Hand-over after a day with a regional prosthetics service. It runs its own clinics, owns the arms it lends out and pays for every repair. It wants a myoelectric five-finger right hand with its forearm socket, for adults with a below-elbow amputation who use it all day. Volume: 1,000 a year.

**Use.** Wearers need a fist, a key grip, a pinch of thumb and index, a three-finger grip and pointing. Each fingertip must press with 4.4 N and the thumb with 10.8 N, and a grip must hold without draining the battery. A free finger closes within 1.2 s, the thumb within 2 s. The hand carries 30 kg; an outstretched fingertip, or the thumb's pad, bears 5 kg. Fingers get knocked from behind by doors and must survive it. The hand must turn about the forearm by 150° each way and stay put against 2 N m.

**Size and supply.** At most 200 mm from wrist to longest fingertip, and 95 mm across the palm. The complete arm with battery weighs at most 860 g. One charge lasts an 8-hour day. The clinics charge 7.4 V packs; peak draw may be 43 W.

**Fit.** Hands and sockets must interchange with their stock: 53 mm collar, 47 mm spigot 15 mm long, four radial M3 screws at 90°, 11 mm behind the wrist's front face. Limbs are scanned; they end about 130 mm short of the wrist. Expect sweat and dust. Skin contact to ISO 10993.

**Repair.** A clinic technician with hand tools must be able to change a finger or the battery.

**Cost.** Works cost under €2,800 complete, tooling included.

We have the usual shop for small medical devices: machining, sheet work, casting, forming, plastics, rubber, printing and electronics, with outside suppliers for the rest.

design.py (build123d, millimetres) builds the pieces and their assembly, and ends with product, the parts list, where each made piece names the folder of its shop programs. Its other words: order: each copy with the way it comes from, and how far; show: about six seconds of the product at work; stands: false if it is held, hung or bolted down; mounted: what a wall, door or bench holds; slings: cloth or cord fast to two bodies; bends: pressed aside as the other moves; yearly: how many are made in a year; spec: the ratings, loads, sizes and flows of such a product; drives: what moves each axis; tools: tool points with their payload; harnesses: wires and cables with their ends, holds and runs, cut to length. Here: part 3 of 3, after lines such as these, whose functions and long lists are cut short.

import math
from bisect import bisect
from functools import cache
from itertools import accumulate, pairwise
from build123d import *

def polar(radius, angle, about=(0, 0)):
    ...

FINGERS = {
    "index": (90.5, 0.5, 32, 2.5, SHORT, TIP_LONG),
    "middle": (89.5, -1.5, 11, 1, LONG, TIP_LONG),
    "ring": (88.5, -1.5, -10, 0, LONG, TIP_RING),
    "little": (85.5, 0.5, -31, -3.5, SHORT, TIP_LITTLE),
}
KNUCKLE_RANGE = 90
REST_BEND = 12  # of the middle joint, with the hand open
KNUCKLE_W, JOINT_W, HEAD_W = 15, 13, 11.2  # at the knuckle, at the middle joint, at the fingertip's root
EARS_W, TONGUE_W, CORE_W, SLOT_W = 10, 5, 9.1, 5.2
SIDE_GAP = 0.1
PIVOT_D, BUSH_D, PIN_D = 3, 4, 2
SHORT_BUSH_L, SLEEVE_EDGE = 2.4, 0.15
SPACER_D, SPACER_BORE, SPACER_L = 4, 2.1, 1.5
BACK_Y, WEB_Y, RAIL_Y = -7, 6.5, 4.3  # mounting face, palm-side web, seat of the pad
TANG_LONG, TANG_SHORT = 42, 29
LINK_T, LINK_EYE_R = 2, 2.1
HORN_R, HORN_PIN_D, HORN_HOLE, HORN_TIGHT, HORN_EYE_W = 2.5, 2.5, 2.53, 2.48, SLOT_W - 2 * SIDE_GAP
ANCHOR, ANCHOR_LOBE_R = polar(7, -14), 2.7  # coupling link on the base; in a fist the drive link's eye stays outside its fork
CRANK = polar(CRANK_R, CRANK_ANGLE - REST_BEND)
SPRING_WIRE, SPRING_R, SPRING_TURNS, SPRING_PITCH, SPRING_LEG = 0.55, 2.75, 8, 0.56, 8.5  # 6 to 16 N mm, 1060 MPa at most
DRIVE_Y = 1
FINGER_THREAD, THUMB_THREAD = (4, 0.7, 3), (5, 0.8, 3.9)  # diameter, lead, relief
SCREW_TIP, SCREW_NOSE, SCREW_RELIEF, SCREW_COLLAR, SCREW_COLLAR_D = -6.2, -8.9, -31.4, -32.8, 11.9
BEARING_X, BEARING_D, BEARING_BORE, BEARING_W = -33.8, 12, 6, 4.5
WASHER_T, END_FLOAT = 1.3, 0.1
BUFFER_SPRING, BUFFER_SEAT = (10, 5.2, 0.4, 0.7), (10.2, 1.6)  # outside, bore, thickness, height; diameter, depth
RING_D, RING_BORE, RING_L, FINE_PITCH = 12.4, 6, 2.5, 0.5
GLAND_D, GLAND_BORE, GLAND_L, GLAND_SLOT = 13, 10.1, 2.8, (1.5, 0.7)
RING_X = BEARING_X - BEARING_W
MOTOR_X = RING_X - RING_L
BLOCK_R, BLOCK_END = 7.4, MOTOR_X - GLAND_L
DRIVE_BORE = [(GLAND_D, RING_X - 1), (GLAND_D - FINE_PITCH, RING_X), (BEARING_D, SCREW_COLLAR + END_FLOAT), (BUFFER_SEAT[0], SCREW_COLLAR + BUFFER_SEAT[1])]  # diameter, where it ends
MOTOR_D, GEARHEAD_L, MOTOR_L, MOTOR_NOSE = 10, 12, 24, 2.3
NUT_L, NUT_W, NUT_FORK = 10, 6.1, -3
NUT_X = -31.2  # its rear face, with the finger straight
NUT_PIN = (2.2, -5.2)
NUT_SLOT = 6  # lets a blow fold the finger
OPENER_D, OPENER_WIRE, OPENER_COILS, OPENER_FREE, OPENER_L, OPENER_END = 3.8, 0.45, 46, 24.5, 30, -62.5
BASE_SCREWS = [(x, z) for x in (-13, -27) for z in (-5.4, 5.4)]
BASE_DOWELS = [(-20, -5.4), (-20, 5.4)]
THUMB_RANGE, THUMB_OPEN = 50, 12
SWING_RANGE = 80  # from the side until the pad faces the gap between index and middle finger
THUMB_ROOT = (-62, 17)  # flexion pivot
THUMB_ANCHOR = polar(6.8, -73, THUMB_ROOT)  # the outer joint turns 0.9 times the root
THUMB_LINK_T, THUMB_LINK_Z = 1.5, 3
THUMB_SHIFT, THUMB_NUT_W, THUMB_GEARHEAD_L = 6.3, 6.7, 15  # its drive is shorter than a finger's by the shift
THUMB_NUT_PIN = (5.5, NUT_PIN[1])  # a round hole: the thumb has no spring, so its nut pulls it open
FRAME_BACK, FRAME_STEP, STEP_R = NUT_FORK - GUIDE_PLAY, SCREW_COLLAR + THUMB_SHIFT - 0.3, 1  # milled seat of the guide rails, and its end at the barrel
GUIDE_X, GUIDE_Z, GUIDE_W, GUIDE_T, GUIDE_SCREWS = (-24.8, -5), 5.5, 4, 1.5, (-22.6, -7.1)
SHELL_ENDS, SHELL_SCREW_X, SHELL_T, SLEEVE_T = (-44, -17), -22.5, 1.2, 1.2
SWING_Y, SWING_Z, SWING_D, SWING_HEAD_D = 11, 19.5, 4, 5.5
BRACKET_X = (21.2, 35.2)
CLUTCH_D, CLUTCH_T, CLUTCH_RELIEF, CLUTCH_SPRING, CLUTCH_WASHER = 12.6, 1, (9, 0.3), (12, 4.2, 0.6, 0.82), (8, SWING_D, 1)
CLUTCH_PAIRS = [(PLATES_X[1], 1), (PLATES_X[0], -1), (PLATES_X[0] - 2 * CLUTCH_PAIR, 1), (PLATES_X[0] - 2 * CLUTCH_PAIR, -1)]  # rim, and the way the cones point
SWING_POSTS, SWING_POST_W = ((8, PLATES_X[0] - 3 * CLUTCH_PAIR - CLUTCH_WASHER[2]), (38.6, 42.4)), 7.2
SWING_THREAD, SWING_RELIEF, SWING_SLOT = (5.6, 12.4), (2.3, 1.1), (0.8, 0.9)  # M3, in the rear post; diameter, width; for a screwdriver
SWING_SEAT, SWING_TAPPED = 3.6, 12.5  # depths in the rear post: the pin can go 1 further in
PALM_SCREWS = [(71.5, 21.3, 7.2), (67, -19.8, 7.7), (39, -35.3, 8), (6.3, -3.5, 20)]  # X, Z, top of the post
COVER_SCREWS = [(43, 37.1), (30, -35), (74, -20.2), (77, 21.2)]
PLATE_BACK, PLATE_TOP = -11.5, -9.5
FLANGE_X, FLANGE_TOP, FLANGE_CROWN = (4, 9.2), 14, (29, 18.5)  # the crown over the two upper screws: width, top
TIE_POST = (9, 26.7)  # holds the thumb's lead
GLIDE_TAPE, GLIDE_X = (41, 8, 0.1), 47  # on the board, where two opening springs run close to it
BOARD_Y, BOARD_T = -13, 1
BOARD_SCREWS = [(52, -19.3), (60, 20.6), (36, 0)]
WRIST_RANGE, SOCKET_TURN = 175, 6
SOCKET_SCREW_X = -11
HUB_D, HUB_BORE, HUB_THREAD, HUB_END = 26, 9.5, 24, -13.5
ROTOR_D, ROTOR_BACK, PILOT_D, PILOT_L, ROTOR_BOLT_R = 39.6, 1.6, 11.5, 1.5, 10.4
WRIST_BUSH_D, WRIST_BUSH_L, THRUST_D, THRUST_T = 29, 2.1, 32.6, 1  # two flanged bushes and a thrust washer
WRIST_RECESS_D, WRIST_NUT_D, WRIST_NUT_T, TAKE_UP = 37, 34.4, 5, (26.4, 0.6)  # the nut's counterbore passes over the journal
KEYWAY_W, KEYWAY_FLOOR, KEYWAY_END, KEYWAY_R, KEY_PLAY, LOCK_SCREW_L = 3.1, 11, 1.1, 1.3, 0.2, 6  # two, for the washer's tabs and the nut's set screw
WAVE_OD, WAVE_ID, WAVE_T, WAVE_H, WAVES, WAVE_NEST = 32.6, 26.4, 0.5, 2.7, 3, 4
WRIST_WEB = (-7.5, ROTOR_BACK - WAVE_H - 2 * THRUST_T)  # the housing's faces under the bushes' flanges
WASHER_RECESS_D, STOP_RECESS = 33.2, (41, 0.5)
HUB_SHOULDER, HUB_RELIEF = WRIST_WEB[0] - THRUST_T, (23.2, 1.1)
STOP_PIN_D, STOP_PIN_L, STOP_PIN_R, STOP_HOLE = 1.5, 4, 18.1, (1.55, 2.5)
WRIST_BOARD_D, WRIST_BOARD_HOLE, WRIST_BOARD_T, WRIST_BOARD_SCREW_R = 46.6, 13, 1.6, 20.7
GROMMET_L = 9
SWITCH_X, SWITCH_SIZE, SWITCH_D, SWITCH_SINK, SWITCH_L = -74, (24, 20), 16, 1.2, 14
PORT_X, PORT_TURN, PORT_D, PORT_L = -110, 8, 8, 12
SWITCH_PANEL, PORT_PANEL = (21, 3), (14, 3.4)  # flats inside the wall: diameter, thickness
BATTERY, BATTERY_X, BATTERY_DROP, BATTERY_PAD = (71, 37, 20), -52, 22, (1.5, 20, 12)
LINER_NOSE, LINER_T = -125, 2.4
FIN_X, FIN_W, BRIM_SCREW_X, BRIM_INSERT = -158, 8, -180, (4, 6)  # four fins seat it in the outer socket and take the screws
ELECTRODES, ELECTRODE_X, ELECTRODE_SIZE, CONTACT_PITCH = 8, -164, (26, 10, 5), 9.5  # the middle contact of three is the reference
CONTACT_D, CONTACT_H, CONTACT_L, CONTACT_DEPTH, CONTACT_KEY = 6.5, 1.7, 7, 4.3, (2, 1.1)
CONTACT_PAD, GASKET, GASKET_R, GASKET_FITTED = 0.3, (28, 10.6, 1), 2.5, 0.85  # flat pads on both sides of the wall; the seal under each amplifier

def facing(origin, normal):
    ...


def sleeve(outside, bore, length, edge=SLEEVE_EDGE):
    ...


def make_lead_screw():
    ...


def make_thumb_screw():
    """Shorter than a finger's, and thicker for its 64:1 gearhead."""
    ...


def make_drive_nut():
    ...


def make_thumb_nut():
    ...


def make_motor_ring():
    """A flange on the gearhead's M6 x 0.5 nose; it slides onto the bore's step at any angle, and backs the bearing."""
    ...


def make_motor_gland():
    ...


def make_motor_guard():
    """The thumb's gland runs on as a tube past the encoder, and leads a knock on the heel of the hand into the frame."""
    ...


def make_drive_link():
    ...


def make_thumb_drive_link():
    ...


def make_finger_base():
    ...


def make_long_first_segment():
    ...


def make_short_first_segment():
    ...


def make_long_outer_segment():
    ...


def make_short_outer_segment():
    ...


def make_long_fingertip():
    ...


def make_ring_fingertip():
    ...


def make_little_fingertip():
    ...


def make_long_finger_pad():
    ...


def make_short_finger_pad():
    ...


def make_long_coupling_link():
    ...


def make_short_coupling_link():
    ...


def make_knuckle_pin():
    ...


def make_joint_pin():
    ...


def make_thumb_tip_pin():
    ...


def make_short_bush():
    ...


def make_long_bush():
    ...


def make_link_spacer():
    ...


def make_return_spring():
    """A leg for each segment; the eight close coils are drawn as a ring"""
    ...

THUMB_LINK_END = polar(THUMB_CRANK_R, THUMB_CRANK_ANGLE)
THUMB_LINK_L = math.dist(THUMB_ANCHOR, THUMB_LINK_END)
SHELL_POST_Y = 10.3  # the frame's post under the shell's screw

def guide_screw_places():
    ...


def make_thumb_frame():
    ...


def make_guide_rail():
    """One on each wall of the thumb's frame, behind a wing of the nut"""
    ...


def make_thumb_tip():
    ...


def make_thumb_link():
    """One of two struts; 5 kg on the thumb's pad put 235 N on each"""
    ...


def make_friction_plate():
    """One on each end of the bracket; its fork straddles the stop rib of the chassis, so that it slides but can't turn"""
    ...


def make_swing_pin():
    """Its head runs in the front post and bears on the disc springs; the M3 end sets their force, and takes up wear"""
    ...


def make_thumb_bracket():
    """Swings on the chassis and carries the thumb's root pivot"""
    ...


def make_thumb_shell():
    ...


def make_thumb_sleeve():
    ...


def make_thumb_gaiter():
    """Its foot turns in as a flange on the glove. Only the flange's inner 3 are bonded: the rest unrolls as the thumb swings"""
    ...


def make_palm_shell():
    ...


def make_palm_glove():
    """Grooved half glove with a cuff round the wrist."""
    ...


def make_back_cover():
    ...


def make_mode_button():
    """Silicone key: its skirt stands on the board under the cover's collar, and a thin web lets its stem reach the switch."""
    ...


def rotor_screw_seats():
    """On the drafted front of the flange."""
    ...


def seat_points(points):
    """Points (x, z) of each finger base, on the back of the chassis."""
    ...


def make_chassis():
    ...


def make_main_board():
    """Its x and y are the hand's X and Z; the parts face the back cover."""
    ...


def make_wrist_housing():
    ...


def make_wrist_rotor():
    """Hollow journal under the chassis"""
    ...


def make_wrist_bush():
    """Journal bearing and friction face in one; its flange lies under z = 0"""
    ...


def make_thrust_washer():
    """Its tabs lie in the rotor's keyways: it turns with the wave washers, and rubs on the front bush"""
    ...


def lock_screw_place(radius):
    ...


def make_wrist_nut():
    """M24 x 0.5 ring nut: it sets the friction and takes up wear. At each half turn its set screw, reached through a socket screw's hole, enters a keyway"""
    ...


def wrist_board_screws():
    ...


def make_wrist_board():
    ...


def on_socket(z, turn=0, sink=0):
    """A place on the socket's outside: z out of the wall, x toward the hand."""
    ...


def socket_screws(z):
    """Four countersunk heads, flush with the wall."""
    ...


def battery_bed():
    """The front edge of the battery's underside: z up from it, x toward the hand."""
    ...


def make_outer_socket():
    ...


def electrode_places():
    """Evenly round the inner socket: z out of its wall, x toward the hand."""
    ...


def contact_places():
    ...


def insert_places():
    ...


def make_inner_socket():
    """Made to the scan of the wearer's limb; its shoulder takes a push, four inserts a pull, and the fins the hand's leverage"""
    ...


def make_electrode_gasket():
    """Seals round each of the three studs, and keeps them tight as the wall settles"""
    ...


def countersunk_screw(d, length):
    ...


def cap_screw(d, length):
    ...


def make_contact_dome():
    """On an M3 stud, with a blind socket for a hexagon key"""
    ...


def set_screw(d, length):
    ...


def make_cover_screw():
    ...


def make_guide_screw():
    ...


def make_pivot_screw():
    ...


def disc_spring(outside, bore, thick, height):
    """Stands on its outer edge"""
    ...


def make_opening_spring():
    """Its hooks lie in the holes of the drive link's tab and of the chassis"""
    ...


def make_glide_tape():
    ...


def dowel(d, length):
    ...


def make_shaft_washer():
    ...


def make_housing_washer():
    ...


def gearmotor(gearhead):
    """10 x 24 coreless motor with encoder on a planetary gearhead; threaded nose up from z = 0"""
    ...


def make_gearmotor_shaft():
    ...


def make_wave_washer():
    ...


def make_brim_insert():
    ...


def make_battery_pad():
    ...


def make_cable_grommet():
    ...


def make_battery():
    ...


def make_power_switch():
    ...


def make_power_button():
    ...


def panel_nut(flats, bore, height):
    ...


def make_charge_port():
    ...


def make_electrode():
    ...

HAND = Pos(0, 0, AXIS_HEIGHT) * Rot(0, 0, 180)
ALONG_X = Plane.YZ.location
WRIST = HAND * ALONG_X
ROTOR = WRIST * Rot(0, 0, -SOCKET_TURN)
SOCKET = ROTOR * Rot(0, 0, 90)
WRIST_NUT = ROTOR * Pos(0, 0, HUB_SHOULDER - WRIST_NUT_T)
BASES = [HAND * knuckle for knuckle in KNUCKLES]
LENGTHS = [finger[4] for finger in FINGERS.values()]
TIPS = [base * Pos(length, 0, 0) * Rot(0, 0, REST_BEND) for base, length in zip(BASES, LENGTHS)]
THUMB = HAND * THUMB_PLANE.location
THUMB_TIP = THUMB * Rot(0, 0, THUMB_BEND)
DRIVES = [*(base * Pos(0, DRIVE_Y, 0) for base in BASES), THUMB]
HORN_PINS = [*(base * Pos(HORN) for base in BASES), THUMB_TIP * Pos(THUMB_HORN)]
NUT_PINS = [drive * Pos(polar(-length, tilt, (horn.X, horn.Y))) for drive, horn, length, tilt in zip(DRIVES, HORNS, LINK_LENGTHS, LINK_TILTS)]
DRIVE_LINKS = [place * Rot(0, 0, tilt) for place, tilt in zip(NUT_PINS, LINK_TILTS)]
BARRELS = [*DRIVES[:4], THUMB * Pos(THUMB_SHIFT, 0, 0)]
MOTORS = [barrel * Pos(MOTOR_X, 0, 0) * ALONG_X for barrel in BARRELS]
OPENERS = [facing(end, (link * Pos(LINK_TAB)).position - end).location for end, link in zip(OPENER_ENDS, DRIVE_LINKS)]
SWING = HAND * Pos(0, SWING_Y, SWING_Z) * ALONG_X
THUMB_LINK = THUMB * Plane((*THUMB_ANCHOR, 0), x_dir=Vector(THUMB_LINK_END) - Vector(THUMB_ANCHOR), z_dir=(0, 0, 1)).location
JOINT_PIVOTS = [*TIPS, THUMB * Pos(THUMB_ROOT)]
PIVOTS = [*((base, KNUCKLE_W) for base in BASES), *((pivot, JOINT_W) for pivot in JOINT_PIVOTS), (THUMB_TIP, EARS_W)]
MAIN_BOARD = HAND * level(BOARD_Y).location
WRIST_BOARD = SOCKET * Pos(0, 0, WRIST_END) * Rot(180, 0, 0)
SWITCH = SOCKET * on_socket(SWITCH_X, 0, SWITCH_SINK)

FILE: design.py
PORT = SOCKET * on_socket(PORT_X, -PORT_TURN)
PACK = SOCKET * battery_bed()
AMPLIFIERS = [SOCKET * place * Pos(0, 0, CONTACT_PAD + GASKET_FITTED) for place in electrode_places()]
TO_PALM, TO_BACK = Rot(-90, 0, 0), Rot(90, 0, 0)


def at(place, x=0, y=0, z=0):
    return [round(v, 3) for v in (place * Pos(x, y, z)).position]


def way(place, x=0, y=0, z=0):
    return [round(v, 5) for v in (place * Pos(x, y, z)).position - place.position]


def copies(piece, *numbers):
    return [f"{piece}-{n}" for n in numbers]


if __name__ == "__main__":
    base, long_first, short_first = make_finger_base(), make_long_first_segment(), make_short_first_segment()
    long_outer, short_outer, long_tip = make_long_outer_segment(), make_short_outer_segment(), make_long_fingertip()
    long_pad, short_pad, long_link, short_link = make_long_finger_pad(), make_short_finger_pad(), make_long_coupling_link(), make_short_coupling_link()
    finger_screw, drive_nut, motor_ring, drive_link = make_lead_screw(), make_drive_nut(), make_motor_ring(), make_drive_link()
    knuckle_pin, joint_pin, short_bush, long_bush = make_knuckle_pin(), make_joint_pin(), make_short_bush(), make_long_bush()
    spacer, return_spring, thumb_link = make_link_spacer(), make_return_spring(), make_thumb_link()
    motor, shaft, shaft_washer, housing_washer = gearmotor(GEARHEAD_L), make_gearmotor_shaft(), make_shaft_washer(), make_housing_washer()
    electrode, contact_dome, cover_screw = make_electrode(), make_contact_dome(), make_cover_screw()
    pivot_screw, base_screw, socket_screw = make_pivot_screw(), countersunk_screw(2, 8), countersunk_screw(3, 8)
    guide_rail, guide_screw, horn_pin = make_guide_rail(), make_guide_screw(), dowel(HORN_PIN_D, EARS_W)
    wrist_bush, gasket = make_wrist_bush(), make_electrode_gasket()
    small_screw, rotor_screw = cap_screw(2, 5), countersunk_screw(3, 10)
    pin_5, pin_6, pin_8, pin_10 = (dowel(PIN_D, length) for length in (5, 6, 8, 10))
    stop_pin, brim_insert, wave_washer, friction_plate = dowel(STOP_PIN_D, STOP_PIN_L), make_brim_insert(), make_wave_washer(), make_friction_plate()
    motor_gland, opening_spring, glide_tape = make_motor_gland(), make_opening_spring(), make_glide_tape()
    buffer_spring, clutch_spring = disc_spring(*BUFFER_SPRING), disc_spring(*CLUTCH_SPRING)

    assembly = Compound(children=[
        SOCKET * make_outer_socket(),  # Outer socket-1
        SOCKET * make_inner_socket(),  # Inner socket-1
        *[SOCKET * place * socket_screw for place in socket_screws(SOCKET_SCREW_X)],  # Socket screw
        *[SOCKET * place * socket_screw for place in socket_screws(BRIM_SCREW_X)],  # Brim screw
        *[place * electrode for place in AMPLIFIERS],  # Electrode
        *[SOCKET * place * Pos(0, 0, CONTACT_PAD) * gasket for place in electrode_places()],  # Electrode gasket
        *[SOCKET * place * Pos(0, 0, -LINER_T - CONTACT_PAD) * Rot(180, 0, 0) * contact_dome for place in contact_places()],  # Contact dome
        *[SOCKET * place * brim_insert for place in insert_places()],  # Brim insert
        PACK * Pos(-BATTERY[0], 0, BATTERY[2] / 2) * make_battery_pad(),  # Battery pad-1
        PACK * make_battery(),  # Battery-1
        SWITCH * make_power_switch(),  # Power switch-1
        SWITCH * make_power_button(),  # Power button-1
        PORT * make_charge_port(),  # Charge port-1
        PORT * Pos(0, 0, -PORT_PANEL[1]) * panel_nut(10, PORT_D, 2),  # Port nut-1
        SOCKET * make_wrist_housing(),  # Wrist housing-1
        *[SOCKET * facing((0, 0, z), (0, 0, side)).location * wrist_bush for z, side in zip(WRIST_WEB, (1, -1))],  # Wrist bush
        *[ROTOR * Pos(0, 0, ROTOR_BACK - WAVE_H + k * WAVE_T) * wave_washer for k in reversed(range(WAVE_NEST))],  # Wave washer
        ROTOR * Pos(0, 0, ROTOR_BACK - WAVE_H - THRUST_T / 2) * make_thrust_washer(),  # Thrust washer-1
        ROTOR * make_wrist_rotor(),  # Wrist rotor-1
        WRIST_NUT * make_wrist_nut(),  # Wrist nut-1
        WRIST_NUT * lock_screw_place(KEYWAY_FLOOR + LOCK_SCREW_L) * set_screw(3, LOCK_SCREW_L),  # Lock screw-1
        WRIST * Pos(-STOP_PIN_R, 0, ROTOR_BACK - STOP_RECESS[1] - STOP_PIN_L) * stop_pin,  # Stop pin-1
        WRIST * Pos(STOP_PIN_R, 0, FLANGE_X[0] - STOP_PIN_L) * stop_pin,  # Stop pin-2
        WRIST * make_cable_grommet(),  # Cable grommet-1
        WRIST_BOARD * make_wrist_board(),  # Wrist board-1
        HAND * make_chassis(),  # Chassis-1
        *[HAND * place * rotor_screw for place in rotor_screw_seats()],  # Rotor screw
        MAIN_BOARD * make_main_board(),  # Main board-1
        *[MAIN_BOARD * Pos(GLIDE_X, FINGERS[name][2]) * glide_tape for name in ("middle", "ring")],  # Glide tape
        *[MAIN_BOARD * Pos(*p, BOARD_T) * small_screw for p in BOARD_SCREWS],  # Board screw
        *[WRIST_BOARD * Pos(*p, WRIST_BOARD_T) * small_screw for p in wrist_board_screws()],  # Board screw
        HAND * make_palm_shell(),  # Palm shell-1
        *[HAND * Pos(x, y + 1.2, z) * TO_PALM * small_screw for x, z, y in PALM_SCREWS],  # Palm screw
        HAND * make_palm_glove(),  # Palm glove-1
        HAND * make_back_cover(),  # Back cover-1
        *[HAND * Pos(x, PLATE_TOP, z) * TO_PALM * cover_screw for x, z in COVER_SCREWS],  # Cover screw
        HAND * make_mode_button(),  # Mode button-1
        *[place * base for place in BASES],  # Finger base
        *[HAND * Pos(p) * TO_BACK * base_screw for p in seat_points(BASE_SCREWS)],  # Base screw
        *[place * Pos(x, BACK_Y + 3, z) * TO_BACK * pin_6 for place in BASES for x, z in BASE_DOWELS],  # Base dowel
        *[place * short_first for place in BASES[::3]],  # Short first segment
        *[place * long_first for place in BASES[1:3]],  # Long first segment
        *[place * short_pad for place in BASES[::3]],  # Short finger pad
        *[place * long_pad for place in BASES[1:3]],  # Long finger pad
        *[place * short_link for place in BASES[::3]],  # Short coupling link
        *[place * long_link for place in BASES[1:3]],  # Long coupling link
        *[place * long_outer for place in TIPS[:2]],  # Long outer segment
        *[place * short_outer for place in TIPS[2:]],  # Short outer segment
        *[place * long_tip for place in TIPS[:2]],  # Long fingertip
        TIPS[2] * make_ring_fingertip(),  # Ring fingertip-1
        TIPS[3] * make_little_fingertip(),  # Little fingertip-1
        *[place * Rot(0, 0, -REST_BEND) * return_spring for place in TIPS],  # Return spring
        *[place * Pos(*CRANK, side * (LINK_T + SPACER_L + SIDE_GAP) / 2 - SPACER_L / 2) * spacer for place in TIPS for side in (-1, 1)],  # Link spacer
        *[place * Pos(*CRANK, -4) * pin_8 for place in TIPS],  # Crank pin
        *[place * Pos(*ANCHOR, -2.5) * pin_5 for place in BASES],  # Anchor pin
        *[place * Pos(0, 0, -KNUCKLE_W / 2) * knuckle_pin for place in BASES],  # Knuckle pin
        *[place * Pos(0, 0, -JOINT_W / 2) * joint_pin for place in JOINT_PIVOTS],  # Joint pin
        THUMB_TIP * Pos(0, 0, -EARS_W / 2) * make_thumb_tip_pin(),  # Thumb tip pin-1
        *[place * Pos(0, 0, width / 2) * pivot_screw for place, width in PIVOTS],  # Pivot screw
        *[place * Pos(0, 0, z) * short_bush for place in BASES for z in (-EARS_W / 2, SLOT_W / 2)],  # Short bush

        *[THUMB * Pos(0, 0, z) * short_bush for z in (-TONGUE_W / 2, TONGUE_W / 2 - SHORT_BUSH_L)],  # Short bush
        THUMB * Pos(SCREW_TIP - SHORT_BUSH_L, 0, 0) * ALONG_X * short_bush,  # Short bush-11
        *[place * Pos(0, 0, -CORE_W / 2) * long_bush for place in JOINT_PIVOTS],  # Long bush
        *[place * ALONG_X * finger_screw for place in DRIVES[:4]],  # Lead screw
        THUMB * ALONG_X * make_thumb_screw(),  # Thumb screw-1
        *[place * Pos(SCREW_COLLAR + BUFFER_SPRING[3], 0, 0) * Rot(0, turn, 0) * buffer_spring for place in BARRELS for turn in (-90, 90)],  # Buffer spring
        *[place * Pos(-NUT_PIN[0], -NUT_PIN[1], 0) * drive_nut for place in NUT_PINS[:4]],  # Drive nut
        NUT_PINS[4] * Pos(-THUMB_NUT_PIN[0], -THUMB_NUT_PIN[1], 0) * make_thumb_nut(),  # Thumb nut-1
        *[place * drive_link for place in DRIVE_LINKS[:4]],  # Drive link
        DRIVE_LINKS[4] * make_thumb_drive_link(),  # Thumb drive link-1
        *[place * opening_spring for place in OPENERS],  # Opening spring
        *[place * Pos(0, 0, -3) * pin_6 for place in NUT_PINS],  # Nut pin
        *[place * Pos(0, 0, -EARS_W / 2) * horn_pin for place in HORN_PINS],  # Horn pin
        *[place * Pos(RING_X + WASHER_T, 0, 0) * ALONG_X * shaft_washer for place in BARRELS],  # Bearing shaft washer
        *[place * Pos(RING_X, 0, 0) * ALONG_X * housing_washer for place in BARRELS],  # Bearing housing washer
        *[place * motor_ring for place in MOTORS],  # Motor ring
        *[place * motor_gland for place in MOTORS[:4]],  # Motor gland
        MOTORS[4] * make_motor_guard(),  # Motor guard-1
        *[place * motor for place in MOTORS[:4]],  # Gearmotor
        *[place * shaft for place in MOTORS[:4]],  # Gearmotor shaft
        MOTORS[4] * gearmotor(THUMB_GEARHEAD_L),  # Thumb gearmotor-1
        MOTORS[4] * shaft,  # Thumb gearmotor shaft-1
        HAND * make_thumb_bracket(),  # Thumb bracket-1
        SWING * make_swing_pin(),  # Swing pin-1
        *[SWING * Pos(0, 0, x + side * CLUTCH_T / 2) * friction_plate for x, side in zip(BRACKET_X, (-1, 1))],  # Friction plate
        *[SWING * facing((0, 0, x), (0, 0, side)).offset(z).location * clutch_spring for x, side in CLUTCH_PAIRS for z in (0, CLUTCH_SPRING[2])],  # Clutch spring
        SWING * Pos(0, 0, SWING_POSTS[0][1]) * sleeve(*CLUTCH_WASHER),  # Clutch washer-1
        THUMB * make_thumb_frame(),  # Thumb frame-1
        *[THUMB * Pos(0, FRAME_BACK - GUIDE_T / 2, side * GUIDE_Z) * TO_BACK * guide_rail for side in (-1, 1)],  # Guide rail
        *[THUMB * place * Pos(0, 0, GUIDE_T) * guide_screw for place in guide_screw_places()],  # Guide screw
        THUMB_TIP * make_thumb_tip(),  # Thumb tip-1
        *[THUMB_LINK * Pos(0, 0, side * (THUMB_LINK_Z + THUMB_LINK_T / 2)) * thumb_link for side in (-1, 1)],  # Thumb link
        THUMB_LINK * Pos(0, 0, -6) * dowel(PIN_D, 12),  # Thumb anchor pin-1
        THUMB_LINK * Pos(THUMB_LINK_L, 0, -5) * pin_10,  # Thumb crank pin-1
        THUMB * make_thumb_shell(),  # Thumb shell-1
        THUMB * Pos(SHELL_SCREW_X, SHELL_POST_Y + 2.6, 0) * TO_PALM * countersunk_screw(2, 6),  # Shell screw-1
        THUMB * make_thumb_sleeve(),  # Thumb sleeve-1
        HAND * make_thumb_gaiter(),  # Thumb gaiter-1
    ])


# ---------------------------------------------------------------- product

CAST, TURNED, STAINLESS, LINK_STEEL = "aluminium A380", "aluminium 7075-T6", "stainless steel 303", "stainless spring steel 301"
THUMB_CAST = "aluminium A357-T6"  # investment cast: 5 kg on the thumb's pad would bring notch corners in A380 to yield
RUBBER, SHELL = "#4b4c52 rubber", "#606167 plastic"
MADE = {
    (CAST, "nickel"): ["Finger base", "Long first segment", "Short first segment", "Long outer segment", "Short outer segment"],
    (CAST, "aluminium"): ["Chassis"],
    (THUMB_CAST, "nickel"): ["Thumb frame"],
    (THUMB_CAST, "aluminium"): ["Thumb tip"],
    (TURNED, "aluminium"): ["Wrist housing", "Wrist rotor", "Wrist nut", "Thumb bracket", "Motor ring", "Motor gland", "Motor guard"],
    (STAINLESS, "stainless steel"): ["Link spacer"],
    ("stainless steel 420", "stainless steel"): [
        "Knuckle pin", "Joint pin", "Thumb tip pin", "Swing pin", "Lead screw", "Thumb screw",
        "Drive link", "Thumb drive link",
    ],
    (LINK_STEEL, "stainless steel"): ["Long coupling link", "Short coupling link", "Thumb link", "Guide rail", "Thrust washer"],
    (LINK_STEEL, "bright steel"): ["Return spring", "Opening spring"],
    ("phosphor bronze", "bronze"): ["Short bush", "Long bush", "Wrist bush", "Friction plate"],
    ("brass C360", "brass"): ["Drive nut", "Thumb nut"],
    ("silicone", RUBBER): ["Palm glove", "Thumb gaiter", "Thumb sleeve", "Mode button", "Long fingertip", "Ring fingertip", "Little fingertip", "Long finger pad", "Short finger pad"],
    ("silicone", "white rubber"): ["Electrode gasket"],
    ("PA6-GF30", SHELL): ["Palm shell", "Thumb shell"],
    ("PC-ABS", "#85888f plastic"): ["Back cover"],
    ("PA12", "#232326 paint"): ["Outer socket"],
    ("PA12", "#3a3a3e paint"): ["Inner socket"],
    ("FR4", "green"): ["Main board", "Wrist board"],
}
STANDARD = {
    "Socket screw": "ISO10642 M3x8", "Brim screw": "ISO10642 M3x8", "Rotor screw": "ISO10642 M3x10",
    "Board screw": "ISO4762 M2x5", "Cover screw": "TAPPING 2.2x6.5", "Base screw": "ISO10642 M2x8",
    "Shell screw": "ISO10642 M2x6", "Guide screw": "ISO7045 M2x6", "Lock screw": "ISO4026 M3x6",
}
DOWELS = {
    "Base dowel": (2, 6), "Crank pin": (2, 8), "Anchor pin": (2, 5), "Nut pin": (2, 6), "Horn pin": (HORN_PIN_D, EARS_W),
    "Thumb anchor pin": (2, 12), "Thumb crank pin": (2, 10), "Stop pin": (STOP_PIN_D, STOP_PIN_L),
}
GEARMOTORS = {
    "Gearmotor": "coreless gear motor 10 mm, planetary gearbox 16:1, encoder, 7.2 V, 1000 rpm, stall 0.059 N m at 1 A",
    "Thumb gearmotor": "coreless gear motor 10 mm, planetary gearbox 64:1, encoder with axial lead, 7.2 V, 250 rpm, stall 0.2 N m at 1 A",
}
THRUST_BEARING = "thrust ball bearing F6-12M, 6 x 12 x 4.5, static 1580 N"
PUSH_SWITCH = "oval panel push button 16 mm, latching, flush, snap-in, with potted leads, 12 V 8 A"
BATTERY_PACK = (
    "lithium polymer pack for prostheses, 7.4 V 2400 mAh, hard case 71 x 37 x 20, XT30 socket, with 6.5 A protection board and thermistor; "
    "its fused charging input blocks reverse current, and cuts the output while a charger is in"
)
BARREL_SOCKET = "charging port for prosthetic sockets, M8 with nut, 12 V 1 A"


def thread(male, d, pitch, z0, z1, x=0):
    return {"male": male, "d": d, "pitch": pitch, "from": [x, 0, z0], "to": [x, 0, z1]}


def piece_list():
    pieces = {name: {"folder": name.lower().replace(" ", "_"), "material": material, "finish": finish} for (material, finish), names in MADE.items() for name in names}
    pieces |= {name: {"bought": size, "finish": "stainless steel"} for name, size in STANDARD.items()}
    for name, (d, length) in DOWELS.items():
        grams = round(0.0061 * d * d * length, 2)
        pieces[name] = {"bought": f"hardened dowel pin {d} m6 x {length}, stainless 440C, 58 HRC, ISO 8734", "material": "hardened stainless steel", "finish": "stainless steel", "grams": grams}
    for name, unit in GEARMOTORS.items():
        pieces[name] = {"bought": unit, "material": "steel", "finish": "nickel", "grams": 14, "threads": [thread(True, RING_BORE, FINE_PITCH, 0, MOTOR_NOSE)]}
        pieces[f"{name} shaft"] = {"bought": unit, "material": "steel", "finish": "steel", "grams": 0.2}
    pieces |= {
        "Pivot screw": {"bought": "raised countersunk head screw with cross recess, M2 x 5, ISO 7047", "material": "stainless steel 304", "finish": "stainless steel", "grams": 0.17, "threads": [thread(True, 2, 0.4, -1.24, -5)]},
        "Palm screw": {"bought": "ISO4762 M2x5", "finish": "blackened steel"},
        "Bearing shaft washer": {"bought": THRUST_BEARING, "material": "bearing steel 100Cr6", "finish": "steel", "grams": 0.9},
        "Bearing housing washer": {"bought": THRUST_BEARING, "material": "bearing steel 100Cr6", "finish": "steel", "grams": 0.4},
        "Wave washer": {"bought": "wave spring washer 32.6 x 26.4 x 0.5, three waves, free height 2.6, 111 N at 1.2", "material": "spring steel", "finish": "bright steel", "grams": 1.1, "flexible": True},
        "Buffer spring": {"bought": "disc spring DIN 2093 B, 10 x 5.2 x 0.4, 209 N", "material": "spring steel", "finish": "blackened steel", "grams": 0.18, "flexible": True},
        "Clutch spring": {"bought": "disc spring 12 x 4.2 x 0.6, free height 1.0, 375 N at 0.82", "material": "spring steel", "finish": "blackened steel", "grams": 0.45, "flexible": True},
        "Clutch washer": {"bought": "hardened support washer DIN 988 S 4 x 8 x 1", "material": "spring steel", "finish": "blackened steel", "grams": 0.3},
        "Cable grommet": {"bought": "slit rubber cable grommet 10 x 3.2 x 9", "material": "rubber EPDM", "finish": "black rubber", "grams": 0.7},
        "Glide tape": {"bought": "self-adhesive polyester tape, 41 x 8 x 0.1", "material": "PET", "finish": "white plastic", "grams": 0.05},
        "Brim insert": {"bought": "INSERT M3x6", "finish": "brass"},
        "Battery pad": {"bought": "self-adhesive foam pad, 20 x 12 x 2", "material": "foam", "finish": "dark grey rubber", "grams": 0.1},
        "Battery": {"bought": BATTERY_PACK, "material": "cells in a hard plastic case", "finish": "blue plastic", "grams": 100},
        "Power switch": {"bought": PUSH_SWITCH, "material": "PA6", "finish": "black plastic", "grams": 5},
        "Power button": {"bought": PUSH_SWITCH, "material": "PC", "finish": "#55585e plastic", "grams": 0.6},
        "Charge port": {"bought": BARREL_SOCKET, "material": "brass", "finish": "brass", "grams": 3, "threads": [thread(True, PORT_D, 0.75, 0, -PORT_L)]},
        "Port nut": {"bought": BARREL_SOCKET, "material": "brass", "finish": "nickel", "grams": 0.6, "threads": [thread(False, PORT_D, 0.75, 0, -2)]},
        "Contact dome": {"bought": "EMG contact dome screw 6.5, M3 x 7, 2 mm hexagon socket", "material": "stainless steel 316", "finish": "stainless steel", "grams": 0.5, "threads": [thread(True, 3, 0.5, 0, -CONTACT_L)]},
        "Electrode": {
            "bought": "EMG electrode amplifier 3.3 V, for two signal contacts and a reference contact on its ground", "material": "ABS", "finish": "black plastic", "grams": 2,
            "threads": [thread(False, 3, 0.5, 0, CONTACT_DEPTH, side * CONTACT_PITCH) for side in (1, 0, -1)],
        },
    }
    pieces["Return spring"]["flexible"] = True
    for screw, nut, housing, clamp, (d, lead, _), y, shift in (
        ("Lead screw", "Drive nut", "Finger base", "Motor gland", FINGER_THREAD, DRIVE_Y, 0), ("Thumb screw", "Thumb nut", "Thumb frame", "Motor guard", THUMB_THREAD, 0, THUMB_SHIFT),
    ):
        pieces[screw]["threads"] = [thread(True, d, lead, SCREW_RELIEF + shift, SCREW_NOSE)]
        pieces[nut]["threads"] = [{"male": False, "d": d, "pitch": lead, "from": [0, 0, 0], "to": [NUT_L, 0, 0]}]
        pieces[housing]["threads"] = [{"male": False, "d": GLAND_D, "pitch": FINE_PITCH, "from": [BLOCK_END + shift, y, 0], "to": [DRIVE_BORE[0][1] + shift, y, 0]}]
        pieces[clamp]["threads"] = [thread(True, GLAND_D, FINE_PITCH, -GLAND_L, 0)]
    pieces["Motor ring"]["threads"] = [thread(False, RING_BORE, FINE_PITCH, 0, RING_L)]
    pieces["Swing pin"]["threads"] = [thread(True, 3, 0.5, SWING_THREAD[0], SWING_THREAD[1] - SWING_RELIEF[1])]
    pieces["Chassis"]["threads"] = [{"male": False, "d": 3, "pitch": 0.5, "from": [SWING_POSTS[0][1] - SWING_SEAT, SWING_Y, SWING_Z], "to": [FLANGE_X[0], SWING_Y, SWING_Z]}]
    pieces["Wrist rotor"]["threads"] = [thread(True, HUB_THREAD, FINE_PITCH, HUB_END, HUB_SHOULDER - HUB_RELIEF[1])]
    pieces["Wrist nut"]["threads"] = [thread(False, HUB_THREAD, FINE_PITCH, 0, WRIST_NUT_T - TAKE_UP[1])]
    return pieces


DIGITS = [*FINGERS, "thumb"]
FIRSTS, PADS, LINKS = ([f"Short {piece}-1", f"Long {piece}-1", f"Long {piece}-2", f"Short {piece}-2"] for piece in ("first segment", "finger pad", "coupling link"))
OUTERS = [*copies("Long outer segment", 1, 2), *copies("Short outer segment", 1, 2)]
TANGS = [TANG_LONG, TANG_LONG, TANG_SHORT, TANG_SHORT]
FINGERTIPS = [*copies("Long fingertip", 1, 2), "Ring fingertip-1", "Little fingertip-1"]
HOUSINGS = [*copies("Finger base", 1, 2, 3, 4), "Thumb frame-1"]
NUTS = [*copies("Drive nut", 1, 2, 3, 4), "Thumb nut-1"]
SCREWS = [*copies("Lead screw", 1, 2, 3, 4), "Thumb screw-1"]
PUSH_LINKS = [*copies("Drive link", 1, 2, 3, 4), "Thumb drive link-1"]
GLANDS = [*copies("Motor gland", 1, 2, 3, 4), "Motor guard-1"]
MOTOR_PARTS = [*([f"Gearmotor-{n}", f"Gearmotor shaft-{n}"] for n in range(1, 5)), ["Thumb gearmotor-1", "Thumb gearmotor shaft-1"]]
AXES = [*(f"{name} knuckle" for name in FINGERS), "thumb flexion"]


def hinge(name, on, moves, place, point=(0, 0), **more):
    return {"name": name, "type": "hinge", "on": on, "moves": moves, "at": at(place, *point), "axis": way(place, z=1), **more}


def loop(a, b, place, point=(0, 0)):
    return {"between": [a, b], "at": at(place, *point), "axis": way(place, z=1)}


def mechanism():
    bodies = {
        "socket": ["Outer socket-1"],
        "power button": ["Power button-1"],
        "palm": [  # the mode button's key sinks 0.55 on its web
            "Chassis-1", "Wrist rotor-1", "Wrist nut-1", "Cable grommet-1", "Stop pin-2", "Main board-1", "Palm shell-1", "Palm glove-1", "Back cover-1", "Mode button-1",
            "Thrust washer-1", "Lock screw-1", *copies("Wave washer", *range(1, WAVE_NEST + 1)), "Clutch washer-1", *copies("Clutch spring", *range(1, 9)),
            "Swing pin-1", *copies("Friction plate", 1, 2), *copies("Glide tape", 1, 2), *copies("Board screw", 1, 2, 3), *copies("Base screw", *range(1, 17)),
            *copies("Base dowel", *range(1, 9)), *(f"{piece}-{n}" for piece in ("Rotor screw", "Palm screw", "Cover screw", "Knuckle pin", "Pivot screw", "Opening spring") for n in range(1, 5)),
        ],
        "thumb bracket": ["Thumb bracket-1", "Joint pin-5", "Pivot screw-9"],
        "thumb": [
            "Thumb shell-1", "Shell screw-1", "Thumb sleeve-1", "Thumb gaiter-1", "Long bush-5", *copies("Short bush", 9, 10, 11),
            *copies("Guide rail", 1, 2), *copies("Guide screw", 1, 2, 3, 4),
        ],
        "thumb tip": ["Thumb tip-1", "Thumb tip pin-1", "Pivot screw-10"],
        "thumb links": [*copies("Thumb link", 1, 2), "Thumb anchor pin-1", "Thumb crank pin-1"],
    }
    # Glue is retaining compound or threadlocker between metals, the backing of tape and foam, and silicone adhesive on pads, fingertips, sleeve and gaiter, over primer where they meet metal.
    # Every metal thread but the lead screws' is set with threadlocker; lead screws, nuts, buffers and pivots are greased, the friction faces of wrist and thumb stay dry.
    joins = [
        *([bush, "Wrist housing-1", "glue"] for bush in copies("Wrist bush", 1, 2)), ["Stop pin-1", "Wrist housing-1", "glue"], ["Stop pin-2", "Wrist rotor-1", "glue"],
        ["Battery-1", "Battery pad-1", "glue"], ["Power switch-1", "Outer socket-1", "snap"],
        *([insert, "Inner socket-1", "press"] for insert in copies("Brim insert", 1, 2, 3, 4)),
        ["Palm glove-1", "Palm shell-1", "snap"],  # stretched on, with its lip tucked into the seam
        ["Thumb gaiter-1", "Thumb shell-1", "snap"], ["Thumb sleeve-1", "Thumb shell-1", "snap"],  # the cuff behind its bead; three studs
        ["Thumb gaiter-1", "Palm glove-1", "glue"], ["Thumb gaiter-1", "Thumb sleeve-1", "glue"],  # the inner 3 of the flange; the seam, all round
        ["Thumb sleeve-1", "Thumb tip-1", "glue"],  # over the whole bone; between that and the studs its back stretches by a fifth
        ["Cable grommet-1", "Wrist rotor-1", "press"],
        *([pin, "Chassis-1", "press"] for pin in copies("Base dowel", *range(1, 9))),
        *([tape, "Main board-1", "glue"] for tape in copies("Glide tape", 1, 2)),
        *([bush, "Thumb frame-1", "glue"] for bush in ("Long bush-5", *copies("Short bush", 9, 10, 11))),
        *([pin, link, "press"] for pin in ("Thumb anchor pin-1", "Thumb crank pin-1") for link in copies("Thumb link", 1, 2)),
    ]
    swing = HAND * Pos(sum(BRACKET_X) / 2, SWING_Y, SWING_Z) * Rot(0, -90, 0)
    joints = [
        hinge("wrist", "socket", "palm", WRIST * Pos(0, 0, -4), range=[-WRIST_RANGE, WRIST_RANGE], holds_by=["Thrust washer-1", "Wrist bush-2"]),
        {"name": "power", "type": "slide", "on": "socket", "moves": "power button", "at": at(SWITCH), "axis": way(SWITCH, z=-1), "range": [0, 0.6], "holds_by": ["Power switch-1", "Power button-1"]},
        hinge("thumb swing", "palm", "thumb bracket", swing, range=[0, SWING_RANGE], holds_by=["Friction plate-2", "Thumb bracket-1"]),
        hinge("thumb flexion", "thumb bracket", "thumb", THUMB, THUMB_ROOT, range=[0, THUMB_RANGE]),
        hinge("thumb outer joint", "thumb", "thumb tip", THUMB),
        hinge("thumb anchor", "thumb bracket", "thumb links", THUMB, THUMB_ANCHOR),
    ]
    loops = [loop("thumb links", "thumb tip", THUMB, THUMB_LINK_END)]
    stops = [{"joint": "wrist", "at": side * WRIST_RANGE, "between": copies("Stop pin", 1, 2)} for side in (1, -1)]
    stops += [{"joint": "thumb swing", "at": end, "between": ["Thumb bracket-1", "Chassis-1"]} for end in (0, SWING_RANGE)]
    springs, couples, followers = [], [], []
    for i, (name, place, tip) in enumerate(zip(FINGERS, BASES, TIPS)):
        n, first, outer, link = i + 1, f"{name} first segment", f"{name} outer segment", f"{name} coupling link"
        bushes = copies("Short bush", 2 * n - 1, 2 * n)
        bodies[first] = [FIRSTS[i], PADS[i], *bushes, f"Joint pin-{n}", f"Pivot screw-{n + 4}"]
        bodies[outer] = [OUTERS[i], FINGERTIPS[i], f"Long bush-{n}", f"Return spring-{n}"]
        bodies[link] = [LINKS[i], f"Anchor pin-{n}", f"Crank pin-{n}", *copies("Link spacer", 2 * n - 1, 2 * n)]
        joins += [
            *([bush, FIRSTS[i], "glue"] for bush in bushes), [PADS[i], FIRSTS[i], "glue"], [FINGERTIPS[i], OUTERS[i], "glue"],
            [f"Long bush-{n}", OUTERS[i], "glue"], [f"Crank pin-{n}", LINKS[i], "press"], [f"Anchor pin-{n}", LINKS[i], "press"],
        ]
        joints += [
            hinge(AXES[i], "palm", first, place, range=[0, KNUCKLE_RANGE]),
            hinge(f"{name} middle joint", first, outer, tip),
            hinge(f"{name} anchor", "palm", link, place, ANCHOR),
        ]
        loops.append(loop(link, outer, tip, CRANK))
        stops.append({"joint": AXES[i], "at": 0, "between": [FIRSTS[i], HOUSINGS[i]]})
        half = SPRING_TURNS * SPRING_PITCH / 2
        springs.append({"copy": f"Return spring-{n}", "from": [first, at(place, LENGTHS[i] - SPRING_LEG, -SPRING_R, -half)], "to": [outer, at(tip, SPRING_LEG, -SPRING_R, half)]})
        springs.append({"copy": f"Opening spring-{n}", "from": ["palm", at(OPENERS[i])], "to": [f"{name} drive link", at(OPENERS[i], z=OPENER_L)]})
    for i, (name, drive) in enumerate(zip(DIGITS, DRIVES)):
        n, nut, screw, link = i + 1, f"{name} nut", f"{name} screw", f"{name} drive link"
        carrier, driven, size = ("thumb", "thumb tip", THUMB_THREAD) if name == "thumb" else ("palm", f"{name} first segment", FINGER_THREAD)
        bodies[carrier] += [HOUSINGS[i], f"Bearing housing washer-{n}", f"Motor ring-{n}", GLANDS[i], MOTOR_PARTS[i][0]]
        bodies[screw] = [SCREWS[i], f"Bearing shaft washer-{n}", MOTOR_PARTS[i][1], *copies("Buffer spring", 2 * n - 1, 2 * n)]
        bodies |= {nut: [NUTS[i]], link: [PUSH_LINKS[i], f"Nut pin-{n}", f"Horn pin-{n}"]}
        joins += [[f"{pin}-{n}", PUSH_LINKS[i], "press"] for pin in ("Horn pin", "Nut pin")]
        joints += [
            {"name": nut, "type": "slide", "on": carrier, "moves": nut, "at": at(BARRELS[i], NUT_X + NUT_L / 2), "axis": way(drive, x=1)},
            hinge(screw, carrier, screw, BARRELS[i] * Pos(BEARING_X - BEARING_W / 2, 0, 0) * ALONG_X),
        ]
        if name == "thumb":
            joints.append(hinge("thumb nut pin", nut, link, NUT_PINS[i]))
        else:  # the opening spring keeps the pin at the slot's rear end
            give = {"name": f"{name} give", "type": "turn-slide", "on": nut, "moves": link, "at": at(NUT_PINS[i]), "axis": way(drive, x=1), "about": way(drive, z=1)}
            joints.append(give | {"range": {"slide": [0, NUT_SLOT]}, "after": {AXES[i]: 60}})  # a blow folds the finger from any pose
            followers.append({"joint": f"{name} give.slide", "between": [f"Nut pin-{n}", NUTS[i]], "toward": -1})
        loops.append(loop(link, driven, HORN_PINS[i]))
        couples.append({"follows": screw, "drive": nut, "ratio": -360 / size[1], "between": [SCREWS[i], NUTS[i]]})  # the screw drives the nut
    return {"bodies": bodies, "joins": joins, "joints": joints, "loops": loops, "stops": stops, "springs": springs, "couples": couples, "followers": followers}


def put(names, place=None, x=0, y=0, z=0):
    """A step of the order: the copies come in from (x, y, z) away in that place's frame."""
    step = {"put": [names] if isinstance(names, str) else names}
    travel = math.hypot(x, y, z)
    return step | {"from": way(place, x / travel, y / travel, z / travel), "travel": travel} if travel else step


def drive_steps(i):
    n, place, name = i + 1, DRIVES[i], DIGITS[i]
    bearing = [f"Bearing shaft washer-{n}", f"Bearing housing washer-{n}"]
    return [
        {"group": f"{name} nut", "steps": [put(NUTS[i]), put(PUSH_LINKS[i], place, y=-12), put(f"Nut pin-{n}", place, z=12)]},
        put(f"@{name} nut", place, y=-20),
        {"group": f"{name} screw", "steps": [put(SCREWS[i]), put(bearing, place, x=-8), *(put(f"Buffer spring-{k}", place, x=30) for k in (2 * n - 1, 2 * n))]},
        put(f"@{name} screw", place, x=-70),
        {"group": f"{name} motor", "steps": [put(MOTOR_PARTS[i]), put(GLANDS[i], place, x=50), put(f"Motor ring-{n}", place, x=8)]},
        put(f"@{name} motor", place, x=-40),
    ]


def finger_steps(i):
    n, place, tip, name = i + 1, BASES[i], TIPS[i], DIGITS[i]
    first = [put(FIRSTS[i]), put(f"Short bush-{2 * n - 1}", place, z=-8), put(f"Short bush-{2 * n}", place, z=8)]
    outer = [put(OUTERS[i]), put(f"Return spring-{n}", tip, y=14), put(f"Long bush-{n}", tip, z=14), put(FINGERTIPS[i], tip, x=40)]
    return [
        put(HOUSINGS[i]), *drive_steps(i), put(LINKS[i], place, x=10), put(f"Anchor pin-{n}", place, z=15),
        {"group": f"{name} first", "steps": first}, put(f"@{name} first", place, x=58, y=11),
        put(f"Horn pin-{n}", place, z=18), put(f"Knuckle pin-{n}", place, z=-20), put(f"Pivot screw-{n}", place, z=10),
        {"group": f"{name} outer", "steps": outer}, put(f"@{name} outer", place, x=20, y=-3),
        put(f"Joint pin-{n}", place, z=-20), put(f"Pivot screw-{n + 4}", place, z=10),
        put(copies("Link spacer", 2 * n - 1, 2 * n), tip, y=10), put(f"Crank pin-{n}", tip, z=14), put(PADS[i], place, y=10),
    ]


def thumb_steps():
    return [
        put("Thumb frame-1"), put(["Long bush-5", "Short bush-10"], THUMB, z=15), put("Short bush-9", THUMB, z=-10), put("Short bush-11", THUMB, x=-70),
        *drive_steps(4), put(copies("Guide rail", 1, 2), THUMB, y=-10), put(copies("Guide screw", 1, 2), THUMB, y=-12),
        {"put": ["Thumb shell-1"], "path": [way(THUMB, x=11), way(THUMB, y=-0.9), way(THUMB, x=50)]}, put("Shell screw-1", THUMB, y=20),
        put(copies("Guide screw", 3, 4), THUMB, y=-12),
        put("Thumb tip-1", THUMB, x=20, y=-3), put("Horn pin-5", THUMB, z=15), put("Thumb tip pin-1", THUMB, z=-15), put("Pivot screw-10", THUMB, z=10),
        put(copies("Thumb link", 1, 2), THUMB_LINK, x=-75), put("Thumb crank pin-1", THUMB, z=15),
        put("Thumb bracket-1", HAND, z=-30), put("Joint pin-5", THUMB, z=-30), put(["Pivot screw-9", "Thumb anchor pin-1"], THUMB, z=25),
    ]


def assembly_order():
    housing = [put("Wrist housing-1"), put("Wrist bush-1", HAND, x=-20), put(["Wrist bush-2", "Stop pin-1"], HAND, x=8)]
    wrist = [
        put("Wrist rotor-1"), *(put(copy, HAND, x=-20) for copy in ("Stop pin-2", *copies("Wave washer", *range(1, WAVE_NEST + 1)), "Thrust washer-1")),
        {"group": "housing", "steps": housing}, put("@housing", HAND, x=-20),
        {"group": "ring nut", "steps": [put("Wrist nut-1"), put("Lock screw-1", ROTOR, y=10)]}, put("@ring nut", HAND, x=-15), put("Cable grommet-1", HAND, x=10),
    ]
    liner = [put("Inner socket-1"), *(put(f"Brim insert-{k + 1}", SOCKET * place, z=12) for k, place in enumerate(insert_places()))]
    for k, place in enumerate(electrode_places()):
        liner += [put(f"{piece}-{k + 1}", SOCKET * place, z=15) for piece in ("Electrode gasket", "Electrode")]
        liner.append(put(copies("Contact dome", *range(3 * k + 1, 3 * k + 4)), SOCKET * place, z=-10))
    socket = [
        put("Outer socket-1"), put(["Power switch-1", "Power button-1"], SWITCH, z=30),
        put("Charge port-1", PORT, z=25), put("Port nut-1", PORT, z=-20), put("Battery-1", PACK, x=-170), put("Battery pad-1", PACK, x=-90),
        {"group": "inner socket", "steps": liner}, put("@inner socket", HAND, x=-90),
        *(put(f"Brim screw-{k + 1}", SOCKET * place, z=12) for k, place in enumerate(socket_screws(BRIM_SCREW_X))),
    ]
    index, middle, ring, little = (
        [
            {"group": name, "steps": finger_steps(i)}, {"put": [f"@{name}"], "path": [way(HAND, y=3.2), way(BASES[i], x=90)]},
            put(copies("Base screw", *range(4 * i + 1, 4 * i + 5)), HAND, y=-12), put(f"Opening spring-{i + 1}", HAND, y=-12),
        ]
        for i, name in enumerate(FINGERS)
    )
    hand = [
        put("Chassis-1"), put(copies("Base dowel", *range(1, 9)), HAND, y=40), *index,
        {"group": "thumb", "steps": thumb_steps()}, put(copies("Friction plate", 1, 2), HAND, y=20), put("@thumb", HAND, y=30),
        {"group": "front springs", "steps": [put("Clutch spring-1"), put("Clutch spring-2", HAND, x=5)]}, put("@front springs", HAND, y=25),
        {"group": "rear springs", "steps": [put("Clutch washer-1"), *(put(f"Clutch spring-{n}", HAND, x=5) for n in range(8, 2, -1))]},
        put("@rear springs", HAND, y=25), put("Swing pin-1", HAND, x=70),
        {"group": "wrist", "steps": wrist}, put("@wrist", HAND, x=-10), {"put": copies("Rotor screw", 1, 2, 3, 4), "path": [way(HAND, x=10.8), way(HAND, y=60)]},
        *middle, *ring, *little,
        {"group": "board", "steps": [put("Main board-1"), put(copies("Glide tape", 1, 2), HAND, y=5)]}, put("@board", HAND, y=-10), put(copies("Board screw", 1, 2, 3), HAND, y=-10),
        put("Wrist board-1", HAND, x=-10), put(copies("Board screw", 4, 5, 6, 7), HAND, x=-10),
        put("Mode button-1", HAND, y=-15), put("Back cover-1", HAND, y=-30), put(copies("Cover screw", 1, 2, 3, 4), HAND, y=22),
        put("Palm shell-1", HAND, y=60), put(copies("Palm screw", 1, 2, 3, 4), HAND, y=30),
        put("Palm glove-1", HAND, y=60), put("Thumb gaiter-1", THUMB, x=130), put("Thumb sleeve-1", THUMB, x=70),
    ]
    return [
        *socket, {"group": "hand", "steps": hand}, put("@hand", HAND, x=50),
        *(put(f"Socket screw-{k + 1}", SOCKET * place, z=30) for k, place in enumerate(socket_screws(SOCKET_SCREW_X))),
    ]


MOTOR_LEADS, THUMB_LOOP = (19, 18, 19, 23, 26), 66
LOOM_WAY = [(26, -25, -116), (32, 25, -100), (28, -28, -80), (26, 5, -62), (21, 0, -40)]  # slack, so that the hand can be drawn off
LINK_NETS = {1: "SCL", 3: "SDA"}  # by the pin of the wrist board's socket; their return is the supply's, so that no thin wire can carry motor current
PEAK_AMPS = 6


def motor_nets(n):
    return [f"M{n}_OUT1", f"M{n}_OUT2", "+3V3", "GND", f"M{n}_A", f"M{n}_B"]


def electrode_nets(n):
    return ["+3V3", f"EMG{n}", "GND"]


def routed(*stops):
    """A run: ends, holds and free lengths as they are, points from the hand's frame."""
    return [at(HAND, *stop) if isinstance(stop, tuple) else stop for stop in stops]


def hold(point, along, **how):
    return how | {"at": at(HAND, *point), "along": way(HAND, *along)}


def motor_lead(n):
    """Six wires leave the encoder, a finger's at the side and the thumb's at the end, and pass behind the chassis plate to the main board."""
    thumb = DIGITS[n - 1] == "thumb"
    cap = BARRELS[n - 1] * Pos(MOTOR_X - MOTOR_L - (THUMB_GEARHEAD_L if thumb else GEARHEAD_L), 0, 0)
    outlet = {"at": at(cap), "out": way(cap, x=-1)} if thumb else {"at": at(cap, 2, -MOTOR_D / 2), "out": way(cap, y=-1)}
    ends = {
        "motor": {"on": MOTOR_PARTS[n - 1][0], "by": "lead", **outlet},
        "board": {"board": "Main board-1", "ref": f"J{n}", "keyed": "each lead reaches only its own socket"},
    }
    colours = ("red", "black", "orange", "brown", "yellow", "white")
    wires = [[net, f"motor.{k}", f"board.{k}", f"AWG30 {colour} PTFE", 1 if k < 3 else 0.01] for k, (net, colour) in enumerate(zip(motor_nets(n), colours), 1)]
    lead = {"name": f"{DIGITS[n - 1].capitalize()} motor", "after": "@board", "ends": ends, "runs": [["motor", MOTOR_LEADS[n - 1], "board"]], "wires": wires}
    if thumb:  # a loop in the gaiter takes up swing and flexion
        lead["holds"] = {"post": hold((TIE_POST[0] + 2.6, -4, TIE_POST[1]), (0, -1, 0), tie="Chassis-1")}
        lead["runs"] = [routed("motor", THUMB_LOOP, (8, 22, 35), (15, 23, 33), (16, 15, 30), (12, 8, 26), "post"), {"via": ["post", MOTOR_LEADS[n - 1], "board"], "cover": "braid"}]
    return lead


def wrist_cable():
    """Soldered to the main board; it twists along the wrist's axis and loops back to the wrist board."""
    plugged = {"board": "Wrist board-1", "fitted_in_place": True}
    return {
        "name": "Wrist", "after": "Wrist board-1",
        "ends": {"hand": {"board": "Main board-1", "ref": "J6", "out": way(HAND, y=1)}, "power": plugged | {"ref": "J2"}, "link": plugged | {"ref": "J3"}},
        "holds": {"fork": hold((-58, 0, 6), (-1, 0, 0.2)), "grommet": hold((GROMMET_L / 2, 0, 0), (-1, 0, 0), by="Cable grommet-1")},
        "runs": [
            routed("hand", 22, "grommet", 67, "fork"),
            routed("fork", 65, (-70, 9, 8), (-55, 16, 12), "power"),
            routed("fork", 65, (-68, -7, 7), (-45, -12, 4), "link"),
        ],
        "wires": [
            ["VBAT", "hand.1", "power.2", "AWG20 red silicone", PEAK_AMPS], ["GND", "hand.2", "power.1", "AWG20 black silicone", PEAK_AMPS],
            *([net, f"hand.{k}", f"link.{pin}", f"AWG30 {colour} PTFE", 0.01] for k, ((pin, net), colour) in enumerate(zip(LINK_NETS.items(), ("yellow", "white")), 3)),
        ],
    }


def in_socket(radius, turn, z):
    return at(SOCKET, *polar(radius, turn), z)


def battery_looms():
    """The switch's leads leave its end face and go through the hole ahead of it, with both plugs on, so the pack is changed without an iron; the charging port's thin pair plugs into the pack."""
    length, _, height = BATTERY
    supply = {
        "name": "Supply", "after": "Battery-1",
        "ends": {
            "pack": {"on": "Battery-1", "by": "XT30", "at": at(PACK, -10, -12, height), "out": way(PACK, z=1), "row": way(PACK, x=1), "keyed": "the short branch reaches only the pack"},
            "switch": {"on": "Power switch-1", "by": "lead", "at": at(SWITCH, z=-SWITCH_L), "out": way(SWITCH, z=-1), "row": way(SWITCH, y=-1), "pitch": 2.2},
            "plug": {"board": "Wrist board-1", "ref": "J1", "keyed": "male on the board, where the hand's is female"},
        },
        "holds": {"fork": {"at": in_socket(20, 48, -44), "along": way(SOCKET, z=1)}},
        "runs": [["pack", 35, "fork"], ["switch", 45, "fork"], ["fork", 85, in_socket(20, 70, -32), in_socket(24, 100, -58), in_socket(24, 125, -50), "plug"]],
        "wires": [
            ["CELLS", "pack.2", "switch.1", "AWG20 red silicone", PEAK_AMPS], ["PACK", "switch.2", "plug.2", "AWG20 red silicone", PEAK_AMPS],
            ["GND", "pack.1", "plug.1", "AWG20 black silicone", PEAK_AMPS],
        ],
    }
    charge = {
        "name": "Charge", "after": "Battery-1",
        "ends": {
            "pack": {"on": "Battery-1", "by": "JST PH 2", "at": at(PACK, 5 - length, -10, height), "out": way(PACK, z=1), "row": way(PACK, y=1)},
            "port": {"on": "Charge port-1", "by": "lead", "at": at(PORT, 0, -1.3, -PORT_L - 5), "out": way(PORT, z=-1), "row": way(PORT, y=-1), "pitch": 2.6},
        },
        "runs": [["pack", 40, "port"]],
        "wires": [["CELLS", "pack.1", "port.1", "AWG26 red silicone", 1], ["GND", "pack.2", "port.2", "AWG26 black silicone", 1]],
    }
    return supply, charge


def electrode_loom(reference, first, turn):
    """Four electrodes on one sleeved trunk, which runs along the socket's wall at this turn."""
    ends = {"plug": {"board": "Wrist board-1", "ref": reference, "keyed": "the looms lie on opposite sides"}}
    runs, wires = [{"via": ["fork", 170, *(in_socket(r, turn + more, z) for r, more, z in LOOM_WAY), "plug"], "cover": "braid"}], []
    for k, n in enumerate(range(first, first + 4)):
        place = AMPLIFIERS[n - 1]
        ends[f"e{n}"] = {"on": f"Electrode-{n}", "by": "lead", "at": at(place, ELECTRODE_SIZE[0] / 2, 0, ELECTRODE_SIZE[2] / 2), "out": way(place, x=1)}
        runs.append([f"e{n}", (55, 30, 30, 55)[k], "fork"])
        wires += [[net, f"e{n}.{pin}", f"plug.{3 * k + pin}", f"AWG32 {colour} PTFE", 0.002] for pin, (net, colour) in enumerate(zip(electrode_nets(n), ("red", "white", "black")), 1)]
    fork = {"by": "tape", "on": "Inner socket-1", "at": in_socket(25.5, turn, -128.5), "along": way(SOCKET, *polar(-1, turn), 0.9)}
    return {"name": f"Electrodes {first} to {first + 3}", "after": f"Electrode-{first + 3}", "ends": ends, "holds": {"fork": fork}, "runs": runs, "wires": wires}


def grip(*angles):
    return dict(zip(AXES, angles))


product = {
    "name": "Myoelectric five-finger hand with forearm socket",
    "yearly": 1000,
    "pieces": piece_list(),
    **mechanism(),
    # Gaiter and sleeve unfold and stretch, and stop nothing
    "slings": [["Thumb gaiter-1", "palm", "thumb"], ["Thumb sleeve-1", "thumb", "thumb tip"]],
    "bends": [["Thumb gaiter-1", "Thumb bracket-1"], ["Thumb gaiter-1", FINGERTIPS[0]]],  # in a full fist the index dents the hollow gaiter

    # Torques are those of mid stroke; rated is for the second that a grip takes, after which the screw holds without current
    "drives": [
        {"joint": joint, "by": parts, "rated": rated, "peak": peak, "speed": speed}
        for parts, joint, (rated, peak, speed) in zip(MOTOR_PARTS, AXES, [(0.66, 1.05, 87)] * 4 + [(1.15, 1.8, 30)])
    ],
    "tools": [
        *({"on": copy, "at": at(tip, finger[5] - 6, 4), "payload_kg": 0.45} for copy, tip, finger in zip(FINGERTIPS, TIPS, FINGERS.values())),
        {"on": "Thumb tip-1", "at": at(THUMB_TIP, 19, 4), "payload_kg": 1.1},
    ],
    # Rails: CELLS, 7.4 V from the pack (6.5 A protection), through the socket's switch to PACK; the switch stops every drive.
    #   VBAT, from PACK through the 6.3 A fuse F1 and the wrist cable to the main board, 5.2 A with five motors stalled; its AWG20 bears 6.7 A.
    #   +3V3, from U5 on the main board (0.1 A: controller, radio, encoders) and U2 on the wrist board (0.02 A: converter, electrodes).
    # Motors, 1 A each, and their encoders: index J1 and thumb J5 on bridge U2, middle J2 on U3, ring J3 and little J4 on U4; encoders to U1.
    # Electrodes 1 to 8: two looms to the converter on the wrist board, then I2C through the wrist cable. The screws lock themselves: no brakes.
    "harnesses": [*(motor_lead(n) for n in range(1, 6)), wrist_cable(), *battery_looms(), electrode_loom("J5", 1, 90), electrode_loom("J4", 5, 270)],
    "order": assembly_order(),
    "show": [
        {"move": grip(56, 82, 84, 84, THUMB_OPEN), "seconds": 1},  # fingers close
        {"move": grip(56, 82, 84, 84, 41), "seconds": 1},  # key grip, on the side of the index
        {"move": grip(0, 82, 84, 84, THUMB_OPEN) | {"wrist": -90}, "seconds": 1},  # pointing
        {"move": grip(0, 0, 0, 0, 0) | {"thumb swing": 62, "wrist": 60}, "seconds": 1.2},
        {"move": grip(45, 20, 15, 10, 14) | {"wrist": 0}, "seconds": 1},  # pinch of thumb and index
        {"move": grip(10, 10, 10, 10, 0) | {"thumb swing": 77}, "seconds": 0.8},
        {"move": grip(45, 50, 60, 60, 15), "seconds": 1},  # three-finger grip
        {"move": grip(0, 0, 0, 0, 0), "seconds": 0.8},
        {"move": {"thumb swing": 0}, "seconds": 0.8},
    ],
    "spec": {
        "grams": 860,
        "volts": 7.4, "watts": 43, "run_hours": 8,
        "loads": [
            *({"on": copy, "newtons": 49, "way": way(tip, y=-1), "at": at(tip, reach - 1)} for copy, tip, reach in zip(OUTERS, TIPS, TANGS)),  # 5 kg on a straight finger's tip
            {"on": "Thumb tip-1", "newtons": 49, "way": way(THUMB_TIP, y=-1), "at": at(THUMB_TIP, 19, 4)},  # and on the open thumb's pad
            {"on": "Chassis-1", "newtons": 294, "way": way(HAND, x=1), "at": at(HAND, 75, PLATE_TOP)},  # 30 kg carried
        ],
    },
    "stands": False,
    "mounted": ["Inner socket-1"],  # worn on the forearm
}
